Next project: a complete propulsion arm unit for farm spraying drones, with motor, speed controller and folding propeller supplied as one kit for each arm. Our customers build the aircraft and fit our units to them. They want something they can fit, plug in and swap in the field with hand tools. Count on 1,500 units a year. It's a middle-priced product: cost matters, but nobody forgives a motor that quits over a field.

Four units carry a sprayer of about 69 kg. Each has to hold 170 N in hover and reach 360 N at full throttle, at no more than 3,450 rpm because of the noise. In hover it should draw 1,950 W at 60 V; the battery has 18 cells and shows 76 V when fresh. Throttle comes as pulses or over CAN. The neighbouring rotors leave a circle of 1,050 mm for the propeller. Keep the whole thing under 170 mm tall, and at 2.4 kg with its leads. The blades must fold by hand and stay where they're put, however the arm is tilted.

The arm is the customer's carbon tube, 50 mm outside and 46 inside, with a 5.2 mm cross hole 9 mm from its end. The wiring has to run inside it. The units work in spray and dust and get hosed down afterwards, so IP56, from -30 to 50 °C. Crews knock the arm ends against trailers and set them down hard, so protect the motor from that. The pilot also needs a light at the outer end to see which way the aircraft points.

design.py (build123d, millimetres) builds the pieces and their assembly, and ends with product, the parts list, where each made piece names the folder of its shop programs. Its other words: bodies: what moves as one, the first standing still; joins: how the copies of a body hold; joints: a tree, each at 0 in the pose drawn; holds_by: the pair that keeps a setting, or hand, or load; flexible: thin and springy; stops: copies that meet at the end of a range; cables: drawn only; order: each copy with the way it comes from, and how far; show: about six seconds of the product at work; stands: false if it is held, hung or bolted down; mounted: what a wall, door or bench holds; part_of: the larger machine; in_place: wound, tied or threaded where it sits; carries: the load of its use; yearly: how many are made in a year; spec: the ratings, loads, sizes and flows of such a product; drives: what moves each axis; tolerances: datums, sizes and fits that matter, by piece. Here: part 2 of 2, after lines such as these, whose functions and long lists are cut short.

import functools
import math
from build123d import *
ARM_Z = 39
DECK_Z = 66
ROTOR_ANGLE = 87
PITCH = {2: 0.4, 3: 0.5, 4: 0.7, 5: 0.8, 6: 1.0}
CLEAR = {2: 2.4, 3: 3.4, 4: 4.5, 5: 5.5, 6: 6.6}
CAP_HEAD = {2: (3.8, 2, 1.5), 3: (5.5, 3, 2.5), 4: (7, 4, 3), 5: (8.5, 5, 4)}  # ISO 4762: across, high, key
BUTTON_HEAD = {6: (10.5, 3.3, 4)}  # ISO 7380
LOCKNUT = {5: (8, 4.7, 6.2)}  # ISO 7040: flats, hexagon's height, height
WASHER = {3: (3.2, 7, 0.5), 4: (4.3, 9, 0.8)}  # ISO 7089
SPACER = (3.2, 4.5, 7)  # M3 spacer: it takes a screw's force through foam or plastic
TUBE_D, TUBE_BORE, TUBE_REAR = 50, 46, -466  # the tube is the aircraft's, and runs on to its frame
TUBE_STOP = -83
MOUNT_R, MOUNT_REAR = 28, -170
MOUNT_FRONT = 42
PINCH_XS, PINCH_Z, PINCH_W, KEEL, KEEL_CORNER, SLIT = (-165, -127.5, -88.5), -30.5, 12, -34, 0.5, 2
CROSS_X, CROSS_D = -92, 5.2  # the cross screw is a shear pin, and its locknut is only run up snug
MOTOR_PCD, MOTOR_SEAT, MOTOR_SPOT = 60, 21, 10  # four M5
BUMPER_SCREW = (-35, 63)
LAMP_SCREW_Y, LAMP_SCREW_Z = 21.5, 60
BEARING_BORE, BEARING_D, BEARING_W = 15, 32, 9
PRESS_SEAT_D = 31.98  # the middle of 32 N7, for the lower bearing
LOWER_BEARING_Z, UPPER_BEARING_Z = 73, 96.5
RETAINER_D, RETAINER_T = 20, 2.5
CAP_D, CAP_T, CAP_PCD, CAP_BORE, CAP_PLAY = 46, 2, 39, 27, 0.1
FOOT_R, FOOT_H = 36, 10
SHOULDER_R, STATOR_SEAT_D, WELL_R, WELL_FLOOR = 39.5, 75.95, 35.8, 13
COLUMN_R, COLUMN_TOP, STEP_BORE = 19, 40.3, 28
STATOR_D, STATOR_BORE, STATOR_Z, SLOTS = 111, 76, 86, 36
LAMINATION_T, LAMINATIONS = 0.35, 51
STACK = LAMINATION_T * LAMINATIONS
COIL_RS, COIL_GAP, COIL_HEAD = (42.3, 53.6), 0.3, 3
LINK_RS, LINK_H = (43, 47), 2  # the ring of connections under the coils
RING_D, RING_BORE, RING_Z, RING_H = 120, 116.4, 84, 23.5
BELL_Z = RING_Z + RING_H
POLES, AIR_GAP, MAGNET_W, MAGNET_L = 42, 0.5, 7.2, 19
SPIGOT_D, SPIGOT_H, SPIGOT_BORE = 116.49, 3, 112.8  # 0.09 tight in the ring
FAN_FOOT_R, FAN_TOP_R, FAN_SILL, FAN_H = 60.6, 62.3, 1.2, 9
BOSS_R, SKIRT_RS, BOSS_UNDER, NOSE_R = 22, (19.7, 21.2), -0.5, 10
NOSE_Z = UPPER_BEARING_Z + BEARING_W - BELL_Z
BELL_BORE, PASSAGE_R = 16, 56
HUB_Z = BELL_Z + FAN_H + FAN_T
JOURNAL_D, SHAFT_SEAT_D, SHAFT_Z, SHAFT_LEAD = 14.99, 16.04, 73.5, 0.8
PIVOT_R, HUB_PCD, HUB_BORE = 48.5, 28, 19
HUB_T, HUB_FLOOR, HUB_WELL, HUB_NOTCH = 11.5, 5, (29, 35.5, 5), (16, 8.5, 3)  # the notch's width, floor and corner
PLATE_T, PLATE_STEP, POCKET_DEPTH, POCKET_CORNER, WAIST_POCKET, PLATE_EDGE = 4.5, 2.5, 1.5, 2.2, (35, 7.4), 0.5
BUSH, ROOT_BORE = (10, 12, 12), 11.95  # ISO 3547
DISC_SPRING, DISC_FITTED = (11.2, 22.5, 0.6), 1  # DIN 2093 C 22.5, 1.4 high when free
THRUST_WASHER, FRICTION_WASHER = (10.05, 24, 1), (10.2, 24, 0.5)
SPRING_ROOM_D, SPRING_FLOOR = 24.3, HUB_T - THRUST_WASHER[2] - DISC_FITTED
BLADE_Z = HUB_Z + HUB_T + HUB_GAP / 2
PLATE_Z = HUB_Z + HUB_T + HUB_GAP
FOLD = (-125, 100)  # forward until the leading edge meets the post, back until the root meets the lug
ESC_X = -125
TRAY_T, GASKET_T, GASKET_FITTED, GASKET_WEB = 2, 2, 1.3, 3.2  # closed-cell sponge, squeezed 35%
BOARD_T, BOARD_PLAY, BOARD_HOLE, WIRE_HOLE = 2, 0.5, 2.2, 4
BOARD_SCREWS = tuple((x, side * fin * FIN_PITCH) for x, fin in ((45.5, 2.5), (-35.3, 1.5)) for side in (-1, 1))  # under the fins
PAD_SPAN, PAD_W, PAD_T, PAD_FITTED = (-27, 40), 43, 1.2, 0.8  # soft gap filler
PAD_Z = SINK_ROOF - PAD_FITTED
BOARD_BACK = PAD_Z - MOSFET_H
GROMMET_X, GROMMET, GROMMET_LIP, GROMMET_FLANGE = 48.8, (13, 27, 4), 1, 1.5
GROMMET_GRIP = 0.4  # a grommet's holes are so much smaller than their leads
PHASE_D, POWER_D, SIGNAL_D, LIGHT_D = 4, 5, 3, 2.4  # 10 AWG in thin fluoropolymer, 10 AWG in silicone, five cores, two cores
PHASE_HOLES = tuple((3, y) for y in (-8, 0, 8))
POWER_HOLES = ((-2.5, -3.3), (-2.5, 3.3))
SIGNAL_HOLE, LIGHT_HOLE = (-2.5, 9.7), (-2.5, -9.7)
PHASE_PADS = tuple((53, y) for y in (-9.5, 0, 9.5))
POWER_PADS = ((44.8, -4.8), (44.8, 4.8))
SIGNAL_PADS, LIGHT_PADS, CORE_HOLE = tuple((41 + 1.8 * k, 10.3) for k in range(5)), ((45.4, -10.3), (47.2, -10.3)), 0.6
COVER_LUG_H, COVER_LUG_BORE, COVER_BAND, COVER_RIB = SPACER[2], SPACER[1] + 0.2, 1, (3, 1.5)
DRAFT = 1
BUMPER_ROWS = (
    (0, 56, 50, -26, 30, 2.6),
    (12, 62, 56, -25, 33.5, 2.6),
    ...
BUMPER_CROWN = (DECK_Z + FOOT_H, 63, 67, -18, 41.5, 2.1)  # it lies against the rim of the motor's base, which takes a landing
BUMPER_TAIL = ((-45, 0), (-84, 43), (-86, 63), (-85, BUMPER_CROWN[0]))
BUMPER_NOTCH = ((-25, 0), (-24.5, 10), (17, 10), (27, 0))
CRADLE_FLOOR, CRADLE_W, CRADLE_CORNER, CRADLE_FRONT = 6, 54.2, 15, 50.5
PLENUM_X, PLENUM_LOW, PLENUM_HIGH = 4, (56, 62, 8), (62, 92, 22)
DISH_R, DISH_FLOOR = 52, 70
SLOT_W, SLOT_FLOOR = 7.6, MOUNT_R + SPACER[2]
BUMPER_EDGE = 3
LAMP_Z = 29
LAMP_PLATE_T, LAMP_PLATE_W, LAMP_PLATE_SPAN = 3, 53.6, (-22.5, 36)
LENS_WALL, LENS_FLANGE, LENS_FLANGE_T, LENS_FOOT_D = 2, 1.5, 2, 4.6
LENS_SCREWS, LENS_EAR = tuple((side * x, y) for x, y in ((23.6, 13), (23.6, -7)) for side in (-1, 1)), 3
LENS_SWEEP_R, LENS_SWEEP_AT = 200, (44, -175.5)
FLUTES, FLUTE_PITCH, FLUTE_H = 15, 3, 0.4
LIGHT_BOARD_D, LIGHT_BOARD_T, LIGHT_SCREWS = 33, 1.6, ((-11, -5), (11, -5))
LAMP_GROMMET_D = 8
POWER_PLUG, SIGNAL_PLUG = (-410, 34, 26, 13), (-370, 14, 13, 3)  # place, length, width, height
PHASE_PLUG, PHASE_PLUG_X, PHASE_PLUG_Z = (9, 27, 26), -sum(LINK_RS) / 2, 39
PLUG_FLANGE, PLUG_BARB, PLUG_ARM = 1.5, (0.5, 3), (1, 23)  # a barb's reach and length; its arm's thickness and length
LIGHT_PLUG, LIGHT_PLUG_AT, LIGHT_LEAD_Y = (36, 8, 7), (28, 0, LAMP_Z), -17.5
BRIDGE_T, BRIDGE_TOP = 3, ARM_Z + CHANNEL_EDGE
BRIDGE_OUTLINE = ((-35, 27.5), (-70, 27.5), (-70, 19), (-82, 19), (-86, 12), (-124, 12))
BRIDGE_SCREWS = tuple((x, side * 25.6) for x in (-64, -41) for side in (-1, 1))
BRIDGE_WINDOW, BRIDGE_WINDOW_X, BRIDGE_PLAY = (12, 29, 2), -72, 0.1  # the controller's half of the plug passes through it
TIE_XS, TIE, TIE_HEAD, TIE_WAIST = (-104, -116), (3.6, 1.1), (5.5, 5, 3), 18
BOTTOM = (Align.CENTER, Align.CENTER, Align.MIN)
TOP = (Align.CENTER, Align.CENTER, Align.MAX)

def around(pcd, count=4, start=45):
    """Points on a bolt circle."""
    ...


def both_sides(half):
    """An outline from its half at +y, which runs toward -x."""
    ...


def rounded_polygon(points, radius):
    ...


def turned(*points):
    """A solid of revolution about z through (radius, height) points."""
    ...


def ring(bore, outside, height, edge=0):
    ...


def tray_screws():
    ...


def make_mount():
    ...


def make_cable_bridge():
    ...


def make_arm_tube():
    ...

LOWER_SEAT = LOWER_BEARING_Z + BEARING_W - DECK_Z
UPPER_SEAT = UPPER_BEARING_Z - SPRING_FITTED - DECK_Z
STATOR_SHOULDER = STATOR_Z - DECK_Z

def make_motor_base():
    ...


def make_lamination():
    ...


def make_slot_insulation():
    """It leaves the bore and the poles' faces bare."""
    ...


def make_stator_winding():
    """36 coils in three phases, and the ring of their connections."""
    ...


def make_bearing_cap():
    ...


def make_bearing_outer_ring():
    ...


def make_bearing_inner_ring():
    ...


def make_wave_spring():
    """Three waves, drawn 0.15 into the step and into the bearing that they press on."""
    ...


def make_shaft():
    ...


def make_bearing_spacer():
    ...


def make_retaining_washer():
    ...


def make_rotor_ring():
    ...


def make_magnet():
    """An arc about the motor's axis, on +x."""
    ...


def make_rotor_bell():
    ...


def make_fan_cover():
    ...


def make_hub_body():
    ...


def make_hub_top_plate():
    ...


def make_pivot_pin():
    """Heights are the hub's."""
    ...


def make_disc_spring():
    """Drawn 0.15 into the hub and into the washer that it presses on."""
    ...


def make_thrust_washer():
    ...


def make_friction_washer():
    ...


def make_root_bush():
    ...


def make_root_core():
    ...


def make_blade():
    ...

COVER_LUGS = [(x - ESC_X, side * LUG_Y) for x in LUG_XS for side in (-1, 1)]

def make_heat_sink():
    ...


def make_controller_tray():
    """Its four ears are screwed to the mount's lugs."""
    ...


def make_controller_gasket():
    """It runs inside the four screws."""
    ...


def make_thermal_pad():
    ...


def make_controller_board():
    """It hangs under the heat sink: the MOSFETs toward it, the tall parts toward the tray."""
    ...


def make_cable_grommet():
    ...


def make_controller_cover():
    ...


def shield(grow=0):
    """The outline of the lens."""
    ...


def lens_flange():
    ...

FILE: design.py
def lens_body(wall):
    """The fluted cup; with a wall, the smooth room in it."""
    axis = Axis((0, *LENS_SWEEP_AT), (1, 0, 0))
    half = FLUTES * FLUTE_PITCH / 2
    radius = LENS_SWEEP_R - wall - FLUTE_H
    with BuildPart() as front:
        with BuildSketch(Plane((0, *LENS_SWEEP_AT), x_dir=(1, 0, 0), z_dir=(0, -1, 0))):
            with BuildLine():
                Polyline((half, radius), (half, radius - 40), (-half, radius - 40), (-half, radius))
                if wall:
                    Line((-half, radius), (half, radius))
                for x in [] if wall else [k * FLUTE_PITCH - half for k in range(FLUTES)]:
                    ThreePointArc((x, radius), (x + FLUTE_PITCH / 2, radius + FLUTE_H), (x + FLUTE_PITCH, radius))
            make_face()
        revolve(axis=axis, revolution_arc=30)
    with BuildPart() as body:
        extrude(shield(-wall), amount=30)
        draft(body.faces().filter_by(Plane.XY, reverse=True), Plane.XY, DRAFT)
        add(front.part, mode=Mode.INTERSECT)
    return body.part


def make_lens():
    with BuildPart() as lens:
        add(lens_body(0))
        extrude(lens_flange(), amount=LENS_FLANGE_T)
        add(lens_body(LENS_WALL), mode=Mode.SUBTRACT)
        with Locations(*LENS_SCREWS):  # the feet set the seal's squeeze
            Cylinder(LENS_FOOT_D / 2, GASKET_FITTED, align=TOP)
            Cylinder(CLEAR[2] / 2, 2 * LENS_FLANGE_T, mode=Mode.SUBTRACT)
    return lens.part


def make_lens_seal():
    """It lies inside the four screws."""
    with BuildPart() as seal:
        with BuildSketch():
            add(shield(0.6))
            add(shield(0.6 - GASKET_WEB), mode=Mode.SUBTRACT)
        extrude(amount=GASKET_T)
    return seal.part


LAMP_SCREWS = [(side * LAMP_SCREW_Y, LAMP_SCREW_Z - LAMP_Z) for side in (-1, 1)]


def make_lamp_plate():
    with BuildPart() as plate:
        with BuildSketch() as outline:
            with Locations((0, LAMP_PLATE_SPAN[0])):
                Rectangle(LAMP_PLATE_W, LAMP_PLATE_SPAN[1] - LAMP_PLATE_SPAN[0], align=(Align.CENTER, Align.MIN))
            fillet(outline.vertices().group_by(Axis.Y)[0], CRADLE_CORNER)
            fillet(outline.vertices().group_by(Axis.Y)[-1], 3)
            Circle(LAMP_GROMMET_D / 2, mode=Mode.SUBTRACT)
            with Locations(*LAMP_SCREWS):
                Circle(CLEAR[3] / 2, mode=Mode.SUBTRACT)
            with Locations(*LENS_SCREWS, *LIGHT_SCREWS):
                Circle(2 / 2, mode=Mode.SUBTRACT)
        extrude(amount=LAMP_PLATE_T)
    return plate.part


def make_light_board():
    with BuildPart() as board:
        with BuildSketch():
            Circle(LIGHT_BOARD_D / 2)
            with Locations(*LIGHT_SCREWS):
                Circle(BOARD_HOLE / 2, mode=Mode.SUBTRACT)
        extrude(amount=LIGHT_BOARD_T)
    return board.part


def make_lamp_grommet():
    bore = (LIGHT_D - GROMMET_GRIP) / 2
    with BuildPart() as grommet:
        add(turned((bore, -1.5), (LAMP_GROMMET_D / 2 + 1.5, -1.5), (LAMP_GROMMET_D / 2 + 1.5, 0), (LAMP_GROMMET_D / 2 + 0.3, 0),
                   (LAMP_GROMMET_D / 2 + 0.3, LAMP_PLATE_T - 1), (bore, LAMP_PLATE_T - 1)))
    return grommet.part


# ---------------------------------------------------------------- bumper
def lamp_plane(x):
    return Plane((x, 0, LAMP_Z), x_dir=(0, 1, 0), z_dir=(1, 0, 0))


def bumper_section(z, nose, half, crease, tail, fullness):
    """Round in front, with two flat flanks that close in toward the controller."""
    rear = BUMPER_TAIL[2][0] - 4
    turns = [k * math.pi / 12 for k in range(1, 7)]
    side = [(nose * max(math.cos(t), 0) ** (2 / fullness) * (k < 5), half * math.sin(t) ** (2 / fullness)) for k, t in enumerate(turns)]
    side.append((crease, half - 1.5))
    points = [Vector(x, y, z) for x, y in (*((x, -y) for x, y in side[::-1]), (nose, 0), *side)]
    back = [points[-1], Vector(rear, tail - 1.5, z), Vector(rear, 1.5 - tail, z), points[0]]
    return Face(Wire([Edge.make_spline(points), *(Edge.make_line(a, b) for a, b in zip(back, back[1:]))]))


@functools.cache
def bumper_skin():
    with BuildPart() as skin:
        loft([bumper_section(*row) for row in BUMPER_ROWS])
        loft([bumper_section(*row) for row in (BUMPER_ROWS[-1], BUMPER_CROWN)])
        for z, radius, shortest in ((BUMPER_ROWS[-1][0], 2 * BUMPER_EDGE, 100), (BUMPER_CROWN[0], BUMPER_EDGE, 0), (0, BUMPER_EDGE, 0)):
            fillet([e for e in skin.edges() if e.length > shortest and all(abs((e @ t).Z - z) < 0.5 for t in (0.2, 0.5, 0.8))], radius)
        with BuildSketch(Plane.XZ):
            Polygon((-200, 0), *BUMPER_TAIL, (-200, BUMPER_CROWN[0]), align=None)
            add(rounded_polygon([(BUMPER_NOTCH[0][0] - 0.5, -10), (BUMPER_NOTCH[3][0] + 10, -10), BUMPER_NOTCH[2], BUMPER_NOTCH[1]], BUMPER_EDGE))
        extrude(amount=100, both=True, mode=Mode.SUBTRACT)
    return skin.part


@functools.cache
def bumper_room():
    """The cradle for the mount, the plenum through which the motor draws its air, and the dish under the motor."""
    top = BUMPER_CROWN[0] + 1
    spread = (top - CRADLE_FLOOR) * math.tan(math.radians(DRAFT))
    with BuildPart() as room:
        with BuildSketch(Plane.YZ.offset(CRADLE_FRONT + 2)) as cradle:
            Polygon(*((side * (CRADLE_W / 2 + grow), z) for side, grow, z in ((1, 0, CRADLE_FLOOR), (1, spread, top), (-1, spread, top), (-1, 0, CRADLE_FLOOR))), align=None)
            fillet(cradle.vertices().group_by(Axis.Y)[0], CRADLE_CORNER)
        extrude(amount=-170)
        split(bisect_by=Plane((CRADLE_FRONT, 0, CRADLE_FLOOR), z_dir=(1, 0, -math.tan(math.radians(DRAFT)))), keep=Keep.BOTTOM)
        for z, size in ((-1, PLENUM_LOW), (top, PLENUM_HIGH)):
            with BuildSketch(Plane.XY.offset(z)):
                with Locations((PLENUM_X, 0)):
                    RectangleRounded(*size)
        loft()
        with Locations((0, 0, DISH_FLOOR)):
            Cone(DISH_R - 1, DISH_R, top - DISH_FLOOR, align=BOTTOM)
    return room.part


def bumper_window():
    with BuildPart() as window:
        with BuildSketch(lamp_plane(CRADLE_FRONT - 2)):
            add(shield(0.1))
        extrude(amount=70, taper=-0.6)
    return window.part


def bumper_slot(side):
    """The slot for a screw, open at the top."""
    x, z = BUMPER_SCREW
    with BuildPart() as slot:
        with BuildSketch(Plane((x, side * SLOT_FLOOR, z), x_dir=(0, 0, 1), z_dir=(0, side, 0))):
            with Locations((10, 0)):
                SlotCenterToCenter(20, SLOT_W)
        extrude(amount=80, taper=-0.6)
        with Locations(Plane((x, side * SLOT_FLOOR, z), z_dir=(0, side, 0))):
            Cylinder(SPACER[1] / 2, SPACER[2] + 1, align=TOP)
    return slot.part


def make_bumper():
    with BuildPart() as bumper:
        add(bumper_skin())
        for cut in (bumper_room(), bumper_window(), bumper_slot(1), bumper_slot(-1)):
            add(cut, mode=Mode.SUBTRACT)
    return bumper.part


# ---------------------------------------------------------------- standard parts
def make_screw(size, length, heads=CAP_HEAD):
    across, high, key = heads[size]
    tip = 0.6 * PITCH[size]
    crown = ((across / 2, 0.9 * high), (across / 2 - 0.1 * high, high)) if heads is CAP_HEAD else ((across / 2, 0.15 * high), (0.44 * across, 0.45 * high), (0.65 * key, high))
    with BuildPart() as screw:
        add(turned((0, -length), (size / 2 - tip, -length), (size / 2, tip - length), (size / 2, 0), (across / 2, 0), *crown, (0, high)))
        with BuildSketch(Plane.XY.offset(high)):
            RegularPolygon(key / 2, 6, major_radius=False)
        extrude(amount=-0.55 * high, mode=Mode.SUBTRACT)
    return screw.part


def make_locknut(size):
    flats, hexagon, height = LOCKNUT[size]
    with BuildPart() as nut:
        with BuildSketch():
            RegularPolygon(flats / 2, 6, major_radius=False)
        extrude(amount=hexagon)
        Cylinder(0.47 * flats, height, align=BOTTOM)
        Cylinder(size / 2, height, align=BOTTOM, mode=Mode.SUBTRACT)
    return nut.part


def make_washer(size):
    return ring(*WASHER[size])


def make_screw_spacer():
    return ring(*SPACER)


def make_phase_plug():
    """Plug and socket, mated. It snaps into the cable bridge from below, up to its flange."""
    thick, wide, high = PHASE_PLUG
    seat = BRIDGE_TOP - BRIDGE_T - PHASE_PLUG_Z
    catch = seat + BRIDGE_T + BRIDGE_PLAY
    with BuildPart() as plug:
        Box(*PHASE_PLUG, align=BOTTOM)
        chamfer(plug.edges().filter_by(Axis.Z), 0.5)
        with Locations((0, 0, seat)):
            Box(thick + 2 * PLUG_FLANGE, wide - 4, PLUG_FLANGE, align=TOP)
        with BuildSketch(Plane.YZ):
            Polygon((wide / 2, catch), (wide / 2 + PLUG_BARB[0], catch), (wide / 2, catch + PLUG_BARB[1]), align=None)
            mirror(about=Plane.YZ)
        extrude(amount=thick / 4, both=True)
        with Locations([(0, side * (wide / 2 - 1.5 * PLUG_ARM[0]), high / 2) for side in (-1, 1)]):  # room for the barbs' arms to give
            Box(thick, PLUG_ARM[0], PLUG_ARM[1], mode=Mode.SUBTRACT)
    return plug.part


def make_cable_tie():
    """Drawn tight round the bridge's waist and the leads on it."""
    waist = TIE_WAIST / 2
    with BuildPart() as tie:
        with BuildSketch(Plane.YZ):
            bundle = Polygon(*((y, z) for z, y in both_sides([(-BRIDGE_T, waist), (SIGNAL_D, waist), (POWER_D, POWER_D)])), align=None)
            offset(amount=TIE[1])
            add(bundle, mode=Mode.SUBTRACT)
        extrude(amount=TIE[0] / 2, both=True)
        with Locations((0, 0, -BRIDGE_T - TIE[1])):
            Box(*TIE_HEAD, align=TOP)
    return tie.part


def make_plug(length, width, height):
    with BuildPart() as plug:
        Box(length, width, height, align=(Align.MAX, Align.CENTER, Align.CENTER))
        chamfer(plug.edges().filter_by(Axis.X).group_by(Axis.Z)[-1], height / 4)
    return plug.part


# ---------------------------------------------------------------- places
def facing(x, y, z, way):
    """The place of a screw or nut whose z points that way."""
    return Location(Plane((x, y, z), z_dir=way))


def in_tube(plug, y=0):
    """The front of a plug that lies in the tube."""
    x, _, width, height = plug
    return x, y, ARM_Z - math.sqrt(TUBE_BORE**2 - width**2) / 2 + height / 2


UP, DOWN, FRONT, REAR, LEFT, RIGHT = (0, 0, 1), (0, 0, -1), (1, 0, 0), (-1, 0, 0), (0, 1, 0), (0, -1, 0)
SPIN = Rot(0, 0, ROTOR_ANGLE)
BLADE_PLACES = [Rot(0, 0, ROTOR_ANGLE + turn) * Pos(PIVOT_R, 0, 0) for turn in (0, 180)]
MAGNET_PLACES = [SPIN * Rot(0, 0, 360 * k / POLES) * Pos(0, 0, BELL_Z - SPIGOT_H - MAGNET_L) for k in range(POLES)]
ESC = Pos(ESC_X, 0, DECK_Z)
LAMP_FACE = MOUNT_FRONT + LAMP_PLATE_T
LAMP = Location(lamp_plane(LAMP_FACE))

if __name__ == "__main__":
    lamination, magnet, blade, core, bush, friction_washer = make_lamination(), make_magnet(), make_blade(), make_root_core(), make_root_bush(), make_friction_washer()
    pivot_pin, disc_spring, thrust_washer, cable_tie = make_pivot_pin(), make_disc_spring(), make_thrust_washer(), make_cable_tie()
    outer_ring, inner_ring = make_bearing_outer_ring(), make_bearing_inner_ring()
    m2x4, m2x6, m2x8, m3x8, m3x12, m3x16 = make_screw(2, 4), make_screw(2, 6), make_screw(2, 8), make_screw(3, 8), make_screw(3, 12), make_screw(3, 16)
    m4x10, m4x14, m5x16 = make_screw(4, 10), make_screw(4, 14), make_screw(5, 16)
    m3_washer, m4_washer, spacer = make_washer(3), make_washer(4), make_screw_spacer()
    assembly = Compound(children=[
        Pos(0, 0, ARM_Z) * make_mount(),  # Mount-1
        Pos(TUBE_STOP, 0, ARM_Z) * make_arm_tube(),  # Arm tube-1
        *[facing(x, PINCH_W / 2, ARM_Z + PINCH_Z, LEFT) * m3x12 for x in PINCH_XS],  # Pinch screw, thread lock
        facing(CROSS_X, -MOUNT_R, ARM_Z, RIGHT) * make_screw(5, 65),  # Cross screw-1
        facing(CROSS_X, MOUNT_R, ARM_Z, LEFT) * make_locknut(5),  # Cross locknut-1
        Pos(0, 0, DECK_Z) * make_motor_base(),  # Motor base-1
        *[facing(x, y, ARM_Z + MOTOR_SEAT, DOWN) * m5x16 for x, y in around(MOTOR_PCD)],  # Motor screw, thread lock
        *[Pos(0, 0, STATOR_Z + k * LAMINATION_T) * lamination for k in range(LAMINATIONS)],  # Lamination
        Pos(0, 0, STATOR_Z + STACK / 2) * make_slot_insulation(),  # Slot insulation-1
        Pos(0, 0, STATOR_Z + STACK / 2) * make_stator_winding(),  # Stator winding-1
        *[Pos(0, 0, z) * outer_ring for z in (LOWER_BEARING_Z, UPPER_BEARING_Z)],  # Bearing outer ring
        *[Pos(0, 0, z) * inner_ring for z in (LOWER_BEARING_Z, UPPER_BEARING_Z)],  # Bearing inner ring
        Pos(0, 0, DECK_Z + UPPER_SEAT) * make_wave_spring(),  # Wave spring-1
        Pos(0, 0, DECK_Z - CAP_T) * make_bearing_cap(),  # Bearing cap-1
        *[facing(x, y, DECK_Z - CAP_T, DOWN) * m3x8 for x, y in around(CAP_PCD, start=0)],  # Cap screw, thread lock
        SPIN * Pos(0, 0, SHAFT_Z) * make_shaft(),  # Shaft-1
        Pos(0, 0, LOWER_BEARING_Z + BEARING_W) * make_bearing_spacer(),  # Bearing spacer-1
        Pos(0, 0, LOWER_BEARING_Z - RETAINER_T) * make_retaining_washer(),  # Retaining washer-1
        facing(0, 0, LOWER_BEARING_Z - RETAINER_T, DOWN) * make_screw(6, 16, BUTTON_HEAD),  # Shaft screw, thread lock-1
        SPIN * Pos(0, 0, BELL_Z) * make_rotor_bell(),  # Rotor bell-1
        Pos(0, 0, RING_Z) * make_rotor_ring(),  # Rotor ring-1
        *[place * magnet for place in MAGNET_PLACES[::2]],  # North magnet
        *[place * magnet for place in MAGNET_PLACES[1::2]],  # South magnet
        SPIN * Pos(0, 0, BELL_Z + FAN_H) * make_fan_cover(),  # Fan cover-1
        SPIN * Pos(0, 0, HUB_Z) * make_hub_body(),  # Hub body-1
        *[SPIN * Pos(x, y, HUB_Z + HUB_FLOOR) * m4x14 for x, y in around(HUB_PCD)],  # Hub screw, thread lock
        *[place * Pos(0, 0, HUB_Z) * pivot_pin for place in BLADE_PLACES],  # Pivot pin
        *[place * Pos(0, 0, HUB_Z + SPRING_FLOOR) * disc_spring for place in BLADE_PLACES],  # Disc spring
        *[place * Pos(0, 0, HUB_Z + SPRING_FLOOR + DISC_FITTED) * thrust_washer for place in BLADE_PLACES],  # Thrust washer
        *[place * Pos(0, 0, z) * friction_washer for z in (HUB_Z + HUB_T, PLATE_Z - FRICTION_WASHER[2]) for place in BLADE_PLACES],  # Friction washer
        *[place * Pos(0, 0, BLADE_Z) * blade for place in BLADE_PLACES],  # Blade
        *[place * Pos(0, 0, BLADE_Z) * core for place in BLADE_PLACES],  # Root core
        *[place * Pos(0, 0, BLADE_Z - BUSH[2] / 2) * bush for place in BLADE_PLACES],  # Root bush
        SPIN * Pos(0, 0, PLATE_Z) * make_hub_top_plate(),  # Hub top plate-1
        *[place * Pos(0, 0, PLATE_Z + PLATE_T) * m4_washer for place in BLADE_PLACES],  # Pivot washer
        *[place * Pos(0, 0, PLATE_Z + PLATE_T + WASHER[4][2]) * m4x10 for place in BLADE_PLACES],  # Pivot screw, thread lock
        ESC * make_heat_sink(),  # Heat sink-1
        ESC * Pos(sum(PAD_SPAN) / 2, 0, PAD_Z) * make_thermal_pad(),  # Thermal pad-1
        ESC * Pos(0, 0, BOARD_BACK) * Rot(180, 0, 0) * make_controller_board(),  # Controller board-1
        *[ESC * facing(x, y, BOARD_BACK - BOARD_T, DOWN) * m2x6 for x, y in BOARD_SCREWS],  # Board screw, thread lock
        ESC * Pos(0, 0, TRAY_T) * make_controller_gasket(),  # Controller gasket-1
        ESC * make_controller_tray(),  # Controller tray-1
        ESC * Pos(GROMMET_X, 0, 0) * make_cable_grommet(),  # Cable grommet-1
        *[facing(x, y, DECK_Z, DOWN) * m3x8 for x, y in tray_screws()],  # Tray screw, thread lock
        ESC * make_controller_cover(),  # Controller cover-1
        *[ESC * Pos(x, y, TRAY_T) * spacer for x, y in COVER_LUGS],  # Screw spacer
        *[ESC * Pos(x, y, TRAY_T + COVER_LUG_H) * m3x16 for x, y in COVER_LUGS],  # Cover screw, thread lock
        LAMP * Pos(0, 0, -LAMP_PLATE_T) * make_lamp_plate(),  # Lamp plate-1
        LAMP * Pos(0, 0, -LAMP_PLATE_T) * make_lamp_grommet(),  # Lamp grommet-1
        *[LAMP * Pos(x, y, 0) * m3x8 for x, y in LAMP_SCREWS],  # Lamp screw, thread lock
        LAMP * make_light_board(),  # Light board-1
        *[LAMP * Pos(x, y, LIGHT_BOARD_T) * m2x4 for x, y in LIGHT_SCREWS],  # Light board screw, thread lock
        LAMP * make_lens_seal(),  # Lens seal-1
        LAMP * Pos(0, 0, GASKET_FITTED) * make_lens(),  # Lens-1
        *[LAMP * Pos(x, y, GASKET_FITTED + LENS_FLANGE_T) * m2x6 for x, y in LENS_SCREWS],  # Lens screw, nylon patch
        Pos(0, 0, 0) * make_bumper(),  # Bumper-1
        *[facing(BUMPER_SCREW[0], side * MOUNT_R, BUMPER_SCREW[1], (0, side, 0)) * spacer for side in (-1, 1)],  # Screw spacer
        *[facing(BUMPER_SCREW[0], side * SLOT_FLOOR, BUMPER_SCREW[1], (0, side, 0)) * m3_washer for side in (-1, 1)],  # Bumper washer
        *[facing(BUMPER_SCREW[0], side * (SLOT_FLOOR + WASHER[3][2]), BUMPER_SCREW[1], (0, side, 0)) * m3x16 for side in (-1, 1)],  # Bumper screw, thread lock
        Pos(0, 0, BRIDGE_TOP - BRIDGE_T) * make_cable_bridge(),  # Cable bridge-1
        *[facing(x, y, BRIDGE_TOP - BRIDGE_T, DOWN) * m2x8 for x, y in BRIDGE_SCREWS],  # Bridge screw, nylon patch
        *[Pos(x, 0, BRIDGE_TOP) * cable_tie for x in TIE_XS],  # Cable tie
        Pos(PHASE_PLUG_X, 0, PHASE_PLUG_Z) * make_phase_plug(),  # Phase plug-1
        Pos(LIGHT_PLUG_AT) * make_plug(*LIGHT_PLUG),  # Light plug-1
        Pos(in_tube(POWER_PLUG)) * make_plug(*POWER_PLUG[1:]),  # Power plug-1
        Pos(in_tube(SIGNAL_PLUG)) * make_plug(*SIGNAL_PLUG[1:]),  # Signal plug-1
    ])


# ---------------------------------------------------------------- product
def made(folder, material, finish):
    return {"folder": folder, "material": material, "finish": finish}


def copies(name, count, first=1):
    return [f"{name}-{k}" for k in range(first, first + count)]


def put(names, way=None, travel=30):
    return {"put": [names] if isinstance(names, str) else names, **({"from": way, "travel": travel} if way else {})}


def pivot(k):
    return [round(v, 3) for v in (BLADE_PLACES[k] * Pos(0, 0, BLADE_Z)).position]


def cable(d, finish, *points):
    return {"d": d, "finish": finish, "through": [["frame", list(place), list(way)] for place, way in points]}


BOARD_FACE = DECK_Z + BOARD_BACK - BOARD_T
GROMMET_TOP, GROMMET_UNDER = DECK_Z + TRAY_T + GROMMET_FLANGE, DECK_Z - GROMMET_FLANGE


def in_grommet(hole, z):
    return ESC_X + GROMMET_X + hole[0], hole[1], z


def phase_leads(pad, hole):
    """Down through the grommet and round under the deck to the plug; from the plug up through a vent of the base to the winding."""
    x, y, _ = in_grommet(hole, 0)
    end, low = PHASE_PLUG_X, PHASE_PLUG_Z
    return (cable(PHASE_D, "black rubber", ((ESC_X + pad[0], pad[1], BOARD_FACE), DOWN), (in_grommet(hole, GROMMET_TOP), DOWN), ((x, y, low), DOWN),
                  (((x + end) / 2, y, low - (end - x) / 2), FRONT), ((end, y, low), UP)),
            cable(PHASE_D, "black rubber", ((end, y, low + PHASE_PLUG[2]), UP), ((end, 0.6 * y, STATOR_Z - COIL_HEAD - LINK_H + 0.5), UP)))


def along_tube(hole, d, end):
    """From the grommet down onto the cable bridge, through its ties, and back along the tube."""
    x, y, _ = in_grommet(hole, 0)
    lane, z = min(y, (TIE_WAIST - d) / 2), BRIDGE_TOP + d / 2
    return ((x, y, GROMMET_UNDER), DOWN), ((x - GROMMET_UNDER + z, lane, z), REAR), *(((tie, lane, z), REAR) for tie in (*TIE_XS, BRIDGE_OUTLINE[-1][0])), (end, REAR)


def from_board(pads, hole):
    """A lead from the middle of its pads down to the grommet."""
    x, y = (sum(v) / len(pads) for v in zip(*pads))
    return ((ESC_X + x, y, BOARD_FACE), DOWN), (in_grommet(hole, GROMMET_TOP - 1), DOWN)


ALUMINIUM, SHEET_ALUMINIUM, ANODISED = "aluminium 6061-T6", "aluminium 5052-H32", "#26262a anodised"
BLACK_FLAKE = "#2a2a2c zinc flake"
TOP_RPM = 3450
BEARING = "BEARING 6002"  # stainless, with rubber seals and C3 play
NORTH, SOUTH, STACK_COPIES = copies("North magnet", POLES // 2), copies("South magnet", POLES // 2), copies("Lamination", LAMINATIONS)

product = {
    "name": "Drone propulsion arm unit: outrunner motor, speed controller and folding propeller",
    "yearly": 1500,
    "part_of": "agricultural multirotor drone",
    "stands": False,
    "mounted": ["Arm tube-1"],
    "pieces": {
        "Mount": made("mount", ALUMINIUM, ANODISED),
        "Motor base": made("motor_base", ALUMINIUM, ANODISED),
        "Lamination": made("lamination", "electrical steel M270-35A", "steel"),
        "Bearing cap": made("bearing_cap", ALUMINIUM, ANODISED),
        "Shaft": made("shaft", "stainless steel 420", "stainless steel"),
        "Bearing spacer": made("bearing_spacer", "stainless steel 303", "stainless steel"),
        "Retaining washer": made("retaining_washer", "stainless steel 17-4PH", "stainless steel"),  # from bar aged to H1075
        "Rotor bell": made("rotor_bell", ALUMINIUM, ANODISED),
        "Rotor ring": made("rotor_ring", "mild steel S235", "zinc steel"),
        "Fan cover": made("fan_cover", SHEET_ALUMINIUM, ANODISED),
        "Hub body": made("hub_body", ALUMINIUM, ANODISED),
        "Hub top plate": made("hub_top_plate", ALUMINIUM, ANODISED),
        "Friction washer": made("friction_washer", "acetal (POM)", "black plastic"),
        "Pivot pin": made("pivot_pin", "stainless steel 17-4PH", "stainless steel"),  # from bar aged to H1075
        "Blade": made("blade", "PA6-GF30", "#3c3c42 plastic"),
        "Root core": made("root_core", "PA6-GF30", "#3c3c42 plastic"),
        "Heat sink": made("heat_sink", ALUMINIUM, ANODISED),
        "Thermal pad": made("thermal_pad", "silicone", "#8fa3b8 rubber"),  # filled with ceramic to conduct heat
        "Controller board": made("controller_board", "FR4", "green"),
        "Controller gasket": made("controller_gasket", "foam", "black rubber"),  # closed-cell silicone sponge
        "Controller tray": made("controller_tray", SHEET_ALUMINIUM, ANODISED),
        "Cable grommet": made("cable_grommet", "rubber EPDM", "black rubber"),
        "Controller cover": made("controller_cover", "PA6-GF30", "#2c2c30 plastic"),
        "Cable bridge": made("cable_bridge", "acetal (POM)", "black plastic"),
        "Lamp plate": made("lamp_plate", SHEET_ALUMINIUM, ANODISED),
        "Light board": made("light_board", "FR4", "black"),
        "Lens seal": made("lens_seal", "foam", "black rubber"),  # closed-cell silicone sponge
        "Lens": made("lens", "PC", "clear"),
        "Bumper": made("bumper", "foam", "#c6c6ca plastic"),  # EPP bead foam
        "Arm tube": {"bought": "woven carbon fibre tube 50 x 46 x 383, cross hole 5.2", "material": "carbon fibre", "finish": "#1c1c20 plastic", "grams": 180},
        "Stator winding": {"bought": "enamelled copper wire, class 220, wound as 36 coils for a three-phase brushless motor, 70 rpm/V, 60 V 1950 W", "material": "copper", "finish": "copper", "grams": 190},
        "Slot insulation": {"bought": "insulating epoxy resin, class H, laid on 0.25 thick and cured", "material": "epoxy resin", "finish": "#2f6f4f plastic", "grams": 8},
        **{f"{pole} magnet": {"bought": f"neodymium arc magnet N45SH 19 x 7.2 x 2.2, nickel plated, {pole.lower()} pole inward", "material": "neodymium", "finish": "nickel", "grams": 2.2}
           for pole in ("North", "South")},

        "Bearing outer ring": {"bought": BEARING},
        "Bearing inner ring": {"bought": BEARING},
        "Wave spring": {"bought": "stainless 17-7PH bearing preload wave spring 31.6 x 26.5 x 0.45, free height 2.6, 80 N at 1.5", "material": "stainless steel", "finish": "stainless steel", "grams": 0.8, "flexible": True},
        "Disc spring": {"bought": "stainless disc spring DIN 2093 C 22.5 x 11.2 x 0.6, free height 1.4, 340 N at 1.0", "material": "stainless steel", "finish": "stainless steel", "grams": 1.4, "flexible": True},
        "Thrust washer": {"bought": "stainless thrust washer AS 1024, 10 x 24 x 1", "material": "stainless steel", "finish": "stainless steel", "grams": 2.9},
        "Root bush": {"bought": "wrapped stainless bush ISO 3547 10 x 12 x 12, lined with PTFE", "material": "stainless steel", "finish": "stainless steel", "grams": 3},
        "Cable tie": {"bought": "cable tie 3.6 x 100, heat-stabilised", "material": "PA6", "finish": "black plastic", "grams": 0.4},
        "Lamp grommet": {"bought": "rubber cable plug for an 8 mm hole, bore 2", "material": "rubber EPDM", "finish": "black rubber", "grams": 0.3},
        "Power plug": {"bought": "QS8 battery plug, two poles, 110 A, 180 A briefly", "material": "PA6", "finish": "black plastic", "grams": 18},
        "Signal plug": {"bought": "keyed servo plug, five poles, 2.54 pitch", "material": "PA6", "finish": "black plastic", "grams": 1},
        "Phase plug": {"bought": "sealed plug and socket IP67, keyed and latched, three poles, 90 A, 150 A briefly, snaps into a 3 mm panel", "material": "PA6", "finish": "black plastic", "grams": 18},
        "Light plug": {"bought": "sealed in-line plug and socket, keyed, two poles, 3 A", "material": "PA6", "finish": "white plastic", "grams": 2},
        "Screw spacer": {"bought": "aluminium spacer for M3, 4.5 x 3.2 x 7", "material": "aluminium", "finish": "aluminium", "grams": 0.15},
        "Pinch screw, thread lock": {"bought": "ISO4762 M3x12", "finish": BLACK_FLAKE},  # tightened to 0.6 N m
        "Cross screw": {"bought": "ISO4762 M5x65", "finish": BLACK_FLAKE},
        "Cross locknut": {"bought": "ISO7040 M5", "finish": BLACK_FLAKE},
        "Motor screw, thread lock": {"bought": "ISO4762 M5x16", "finish": "stainless steel"},
        "Cap screw, thread lock": {"bought": "ISO4762 M3x8", "finish": "stainless steel"},
        "Shaft screw, thread lock": {"bought": "ISO7380 M6x16", "finish": "stainless steel"},
        "Hub screw, thread lock": {"bought": "ISO4762 M4x14", "finish": BLACK_FLAKE},
        "Pivot screw, thread lock": {"bought": "ISO4762 M4x10", "finish": "stainless steel"},
        "Pivot washer": {"bought": "ISO7089 M4", "finish": "stainless steel"},
        "Bridge screw, nylon patch": {"bought": "ISO4762 M2x8", "finish": "stainless steel"},
        "Board screw, thread lock": {"bought": "ISO4762 M2x6", "finish": "stainless steel"},
        "Tray screw, thread lock": {"bought": "ISO4762 M3x8", "finish": "stainless steel"},
        "Cover screw, thread lock": {"bought": "ISO4762 M3x16", "finish": "stainless steel"},
        "Lamp screw, thread lock": {"bought": "ISO4762 M3x8", "finish": "stainless steel"},
        "Light board screw, thread lock": {"bought": "ISO4762 M2x4", "finish": "stainless steel"},  # the thread lock also seals their holes
        "Lens screw, nylon patch": {"bought": "ISO4762 M2x6", "finish": "stainless steel"},
        "Bumper washer": {"bought": "ISO7089 M3", "finish": "stainless steel"},
        "Bumper screw, thread lock": {"bought": "ISO4762 M3x16", "finish": "stainless steel"},
    },
    "bodies": {
        "frame": ["Mount-1"],
        "rotor": ["Shaft-1", "Bearing spacer-1", "Retaining washer-1", "Shaft screw, thread lock-1", *copies("Bearing inner ring", 2), "Rotor bell-1", "Rotor ring-1", *NORTH, *SOUTH,
                  "Fan cover-1", "Hub body-1", *copies("Hub screw, thread lock", 4), *copies("Friction washer", 4), "Hub top plate-1",
                  *(copy for name in ("Pivot pin", "Disc spring", "Thrust washer", "Pivot washer", "Pivot screw, thread lock") for copy in copies(name, 2))],
        "blade a": ["Blade-1", "Root core-1", "Root bush-1"],
        "blade b": ["Blade-2", "Root core-2", "Root bush-2"],
    },
    "joins": [
        *([name, "Motor base-1", "glue"] for name in STACK_COPIES),
        *([*pair, "glue"] for pair in zip(STACK_COPIES, STACK_COPIES[1:])),  # their bonding varnish, baked under pressure
        ["Slot insulation-1", STACK_COPIES[-1], "glue"],
        ["Stator winding-1", "Slot insulation-1", "tie"],  # wound round the teeth, and varnished
        ["Bearing outer ring-1", "Motor base-1", "press"],
        ["Shaft-1", "Rotor bell-1", "press"],
        ["Rotor ring-1", "Rotor bell-1", "press"],
        ["Rotor ring-1", "Rotor bell-1", "glue"],  # retaining compound: at -30 C the aluminium shrinks out of most of the press fit
        *([name, "Rotor ring-1", "glue"] for name in NORTH + SOUTH),
        *([f"Pivot pin-{k}", "Hub body-1", "press"] for k in (1, 2)),
        *([f"Blade-{k}", f"Root core-{k}", "overmould"] for k in (1, 2)),
        *([f"Root bush-{k}", f"Blade-{k}", "press"] for k in (1, 2)),
        ["Phase plug-1", "Cable bridge-1", "snap"],
        *([name, "Cable bridge-1", "tie"] for name in copies("Cable tie", 2)),
        ["Arm tube-1", "Mount-1", "clamp"],
        ["Thermal pad-1", "Heat sink-1", "glue"],  # only its own tacky face holds it until the board squeezes it
        ["Lamp grommet-1", "Lamp plate-1", "press"],  # rubber, pushed in by hand
    ],
    "joints": [
        {"name": "rotor", "type": "hinge", "on": "frame", "moves": "rotor", "at": [0, 0, STATOR_Z], "axis": DOWN},
        *({"name": f"fold {letter}", "type": "hinge", "on": "rotor", "moves": f"blade {letter}", "at": pivot(k), "axis": UP, "range": FOLD,
           "holds_by": [f"Friction washer-{k + 1}", f"Blade-{k + 1}"]} for k, letter in enumerate("ab")),
    ],
    "stops": [{"joint": f"fold {letter}", "at": end, "between": [f"Blade-{k + 1}", "Hub body-1"]} for k, letter in enumerate("ab") for end in FOLD],
    # These blades give the rated 170 N at about 2350 rpm and 8 N m, and 360 N at 3450 rpm and 17 N m, where they untwist by about 1 degree; the winding reaches 4200 rpm unloaded at 60 V.
    "drives": [{"joint": "rotor", "by": ["Stator winding-1", "Rotor ring-1"], "rated": 8, "peak": 18, "speed": TOP_RPM * 6, "brake": False}],
    # Supply: one rail from the aircraft's 14 to 18 cell battery, 76 V at most, 32.5 A rated, 109 A at full throttle and 150 A briefly, by the red and the black 10 AWG lead.
    # The controller board steps it down to 12 V 0.5 A (gate drivers, light) and 3.3 V 0.1 A (microcontroller, CAN, shunt amplifiers), and is varnished.
    # Motor: the board's bridge of 24 top-cooled 120 V MOSFETs, by three phase leads, 59 A rated and 132 A at peak torque. Twelve polymer capacitors, 1200 uF, bear its 31 A of ripple.
    # It has no encoder and no brake: three shunts give the angle, and the bridge brakes it.
    # Throttle: 1100 to 1940 us pulses through an optocoupler, or CAN timed by a crystal, by the five-core cable. The CAN terminator is bridged in on the bus's last arm only.
    # Light: switched 12 V, 70 mA, behind a resettable fuse, by the two-core lead.
    # Protection: two 5 kW clamp diodes on the bus; the firmware, loaded at the test pads, limits current and heat, and stops braking above 85 V. The unit has no fuse in its supply.
    # Stop: the aircraft disarms the controller or its battery is pulled; without a signal the gates stay low.
    "cables": [
        *(lead for pad, hole in zip(PHASE_PADS, PHASE_HOLES) for lead in phase_leads(pad, hole)),
        *(cable(POWER_D, finish, ((ESC_X + pad[0], pad[1], BOARD_FACE), DOWN), (in_grommet(hole, GROMMET_TOP - 1), DOWN), *along_tube(hole, POWER_D, in_tube(POWER_PLUG, hole[1])))
          for pad, hole, finish in zip(POWER_PADS, POWER_HOLES, ("red rubber", "black rubber"))),
        cable(SIGNAL_D, "black plastic", *from_board(SIGNAL_PADS, SIGNAL_HOLE), *along_tube(SIGNAL_HOLE, SIGNAL_D, in_tube(SIGNAL_PLUG))),
        cable(LIGHT_D, "black plastic", *from_board(LIGHT_PADS, LIGHT_HOLE), (in_grommet(LIGHT_HOLE, GROMMET_UNDER - 1), DOWN),
              *(((x, LIGHT_LEAD_Y, BRIDGE_TOP + LIGHT_D), FRONT) for x in (BRIDGE_SCREWS[0][0], BRIDGE_OUTLINE[0][0])),
              ((LIGHT_PLUG_AT[0] - LIGHT_PLUG[0], *LIGHT_PLUG_AT[1:]), FRONT)),
        cable(LIGHT_D, "black plastic", (LIGHT_PLUG_AT, FRONT), ((LAMP_FACE, 0, LAMP_Z), FRONT)),
    ],
    "order": [
        put("Mount-1"),
        {"group": "motor", "steps": [
            put("Motor base-1"),
            {"group": "stator", "steps": [put(STACK_COPIES[0]), *(put(name, UP, 5) for name in STACK_COPIES[1:]),
                                          {"put": ["Slot insulation-1"], "in_place": "poured"}, {"put": ["Stator winding-1"], "in_place": "wound"}]},
            put("@stator", UP),
            put(["Bearing outer ring-1", "Bearing inner ring-1"], DOWN),
            put("Bearing spacer-1", UP), put("Wave spring-1", UP),
            put(["Bearing outer ring-2", "Bearing inner ring-2"], UP),
            {"group": "bell", "steps": [put("Rotor bell-1"), put("Shaft-1", UP, 50), put("Rotor ring-1", DOWN), put(NORTH, DOWN), put(SOUTH, DOWN)]},  # then balanced with putty
            put("@bell", UP, 50),  # let down against the magnets' pull on a mandrel, which is screwed into the shaft and runs through the bearings
            put("Retaining washer-1", DOWN), put("Shaft screw, thread lock-1", DOWN),
            put("Bearing cap-1", DOWN), put(copies("Cap screw, thread lock", 4), DOWN)]},
        put("@motor", UP),
        put(copies("Motor screw, thread lock", 4), DOWN, 40),
        {"group": "controller", "steps": [  # the bare leads are drawn through grommet and tray and soldered to the board first, and get their plugs last
            put("Heat sink-1"), put("Thermal pad-1", DOWN), put("Controller board-1", DOWN), put(copies("Board screw, thread lock", 4), DOWN),
            put("Controller gasket-1", DOWN), put("Controller tray-1", DOWN), put("Cable grommet-1", DOWN), put(copies("Tray screw, thread lock", 4), DOWN)]},
        {"put": ["@controller"], "path": [[0, 0, 8], [-20, 0, 0], [0, 0, 40]]},
        {"put": ["Controller cover-1"], "from": UP, "travel": 60},
        put(copies("Screw spacer", 4), UP), put(copies("Cover screw, thread lock", 4), UP),
        {"put": ["Cable bridge-1"], "path": [[50, 0, 0], [0, 0, -50]]},
        put(copies("Bridge screw, nylon patch", 4), DOWN), {"put": copies("Cable tie", 2), "in_place": "tied"}, put("Phase plug-1", DOWN, 60),
        {"group": "light", "steps": [
            put("Lamp plate-1"), put("Lamp grommet-1", REAR), put("Light board-1", FRONT), put(copies("Light board screw, thread lock", 2), FRONT),
            put("Lens seal-1", FRONT), put("Lens-1", FRONT), put(copies("Lens screw, nylon patch", 4), FRONT)]},
        put("@light", FRONT), put(copies("Lamp screw, thread lock", 2), FRONT),
        put("Light plug-1", DOWN),
        put("Bumper-1", FRONT, 170), put("Screw spacer-5", RIGHT, 50), put("Screw spacer-6", LEFT, 50),
        *(put(f"{name}-{k}", way, 50) for k, way in ((1, RIGHT), (2, LEFT)) for name in ("Bumper washer", "Bumper screw, thread lock")),
        put("Fan cover-1", UP),
        {"group": "hub", "steps": [put("Hub body-1"), put(copies("Pivot pin", 2), DOWN, 40)]},
        put("@hub", UP), put(copies("Hub screw, thread lock", 4), UP), *(put(copies(name, 2), UP) for name in ("Disc spring", "Thrust washer", "Friction washer")),
        *(step for k in (1, 2) for step in ({"group": f"blade {k}", "steps": [put(f"Root core-{k}"), put(f"Blade-{k}", UP), put(f"Root bush-{k}", UP)]}, put(f"@blade {k}", UP))),
        put(copies("Friction washer", 2, 3), UP), put("Hub top plate-1", UP), put(copies("Pivot washer", 2), UP), put(copies("Pivot screw, thread lock", 2), UP),
        put("Arm tube-1", REAR, 120), put("Signal plug-1", REAR, 120), put("Power plug-1", REAR, 80),
        put("Cross screw-1", RIGHT, 80), put("Cross locknut-1", LEFT), put(copies("Pinch screw, thread lock", 3), LEFT),
    ],
    "show": [
        {"move": {"fold a": 85, "fold b": -85}, "seconds": 1.2},
        {"move": {"fold a": 0, "fold b": 0}, "seconds": 1.2},
        {"light": True, "seconds": 0.4},
        {"move": {"rotor": 360}, "seconds": 1.2},
        {"move": {"rotor": 2160}, "seconds": 2.4, "steady": True},
    ],
    "tolerances": {
        "Motor base": {"general": "ISO 2768-mK", "datums": [[FOOT_R - 1.5, 0, 0], [PRESS_SEAT_D / 2, 0, LOWER_SEAT / 2]],
                       "features": [{"at": [PRESS_SEAT_D / 2, 0, LOWER_SEAT - BEARING_W / 2], "size": "JS7"},  # the lower bearing is pressed in
                                    {"at": [BEARING_D / 2, 0, COLUMN_TOP - BEARING_W / 2], "size": "H7", "position": 0.03},  # the upper one slides on its spring
                                    {"at": [-STATOR_SEAT_D / 2, 0, STATOR_SHOULDER + STACK / 2], "size": "js7", "position": 0.04}]},  # the stator's seat sets the air gap
        "Rotor bell": {"general": "ISO 2768-mK", "datums": [[NOSE_R - 1, 0, NOSE_Z], [BELL_BORE / 2, 0, FAN_H / 2]],
                       "features": [{"at": [BELL_BORE / 2, 0, FAN_H / 2], "size": "H7"}, {"at": [SPIGOT_D / 2, 0, -SPIGOT_H / 2], "size": "js7", "position": 0.04}]},
        "Rotor ring": {"general": "ISO 2768-mK", "features": [{"at": [RING_BORE / 2, 0, RING_H / 2], "size": "JS7"}]},
    },
    "carries": [{"on": ["Hub body-1"], "newtons": 360, "way": UP}],
    "spec": {
        "grams": 2400 + 180,
        "ip": 56,
        "volts": 60, "watts": 1950, "rpm": TOP_RPM, "celsius": [-30, 50], "use": "drone, outdoor, wet",
        "loads": [{"on": "Hub body-1", "newtons": 360, "way": UP}, {"joint": "rotor", "newton_metres": 18}],
    },
}
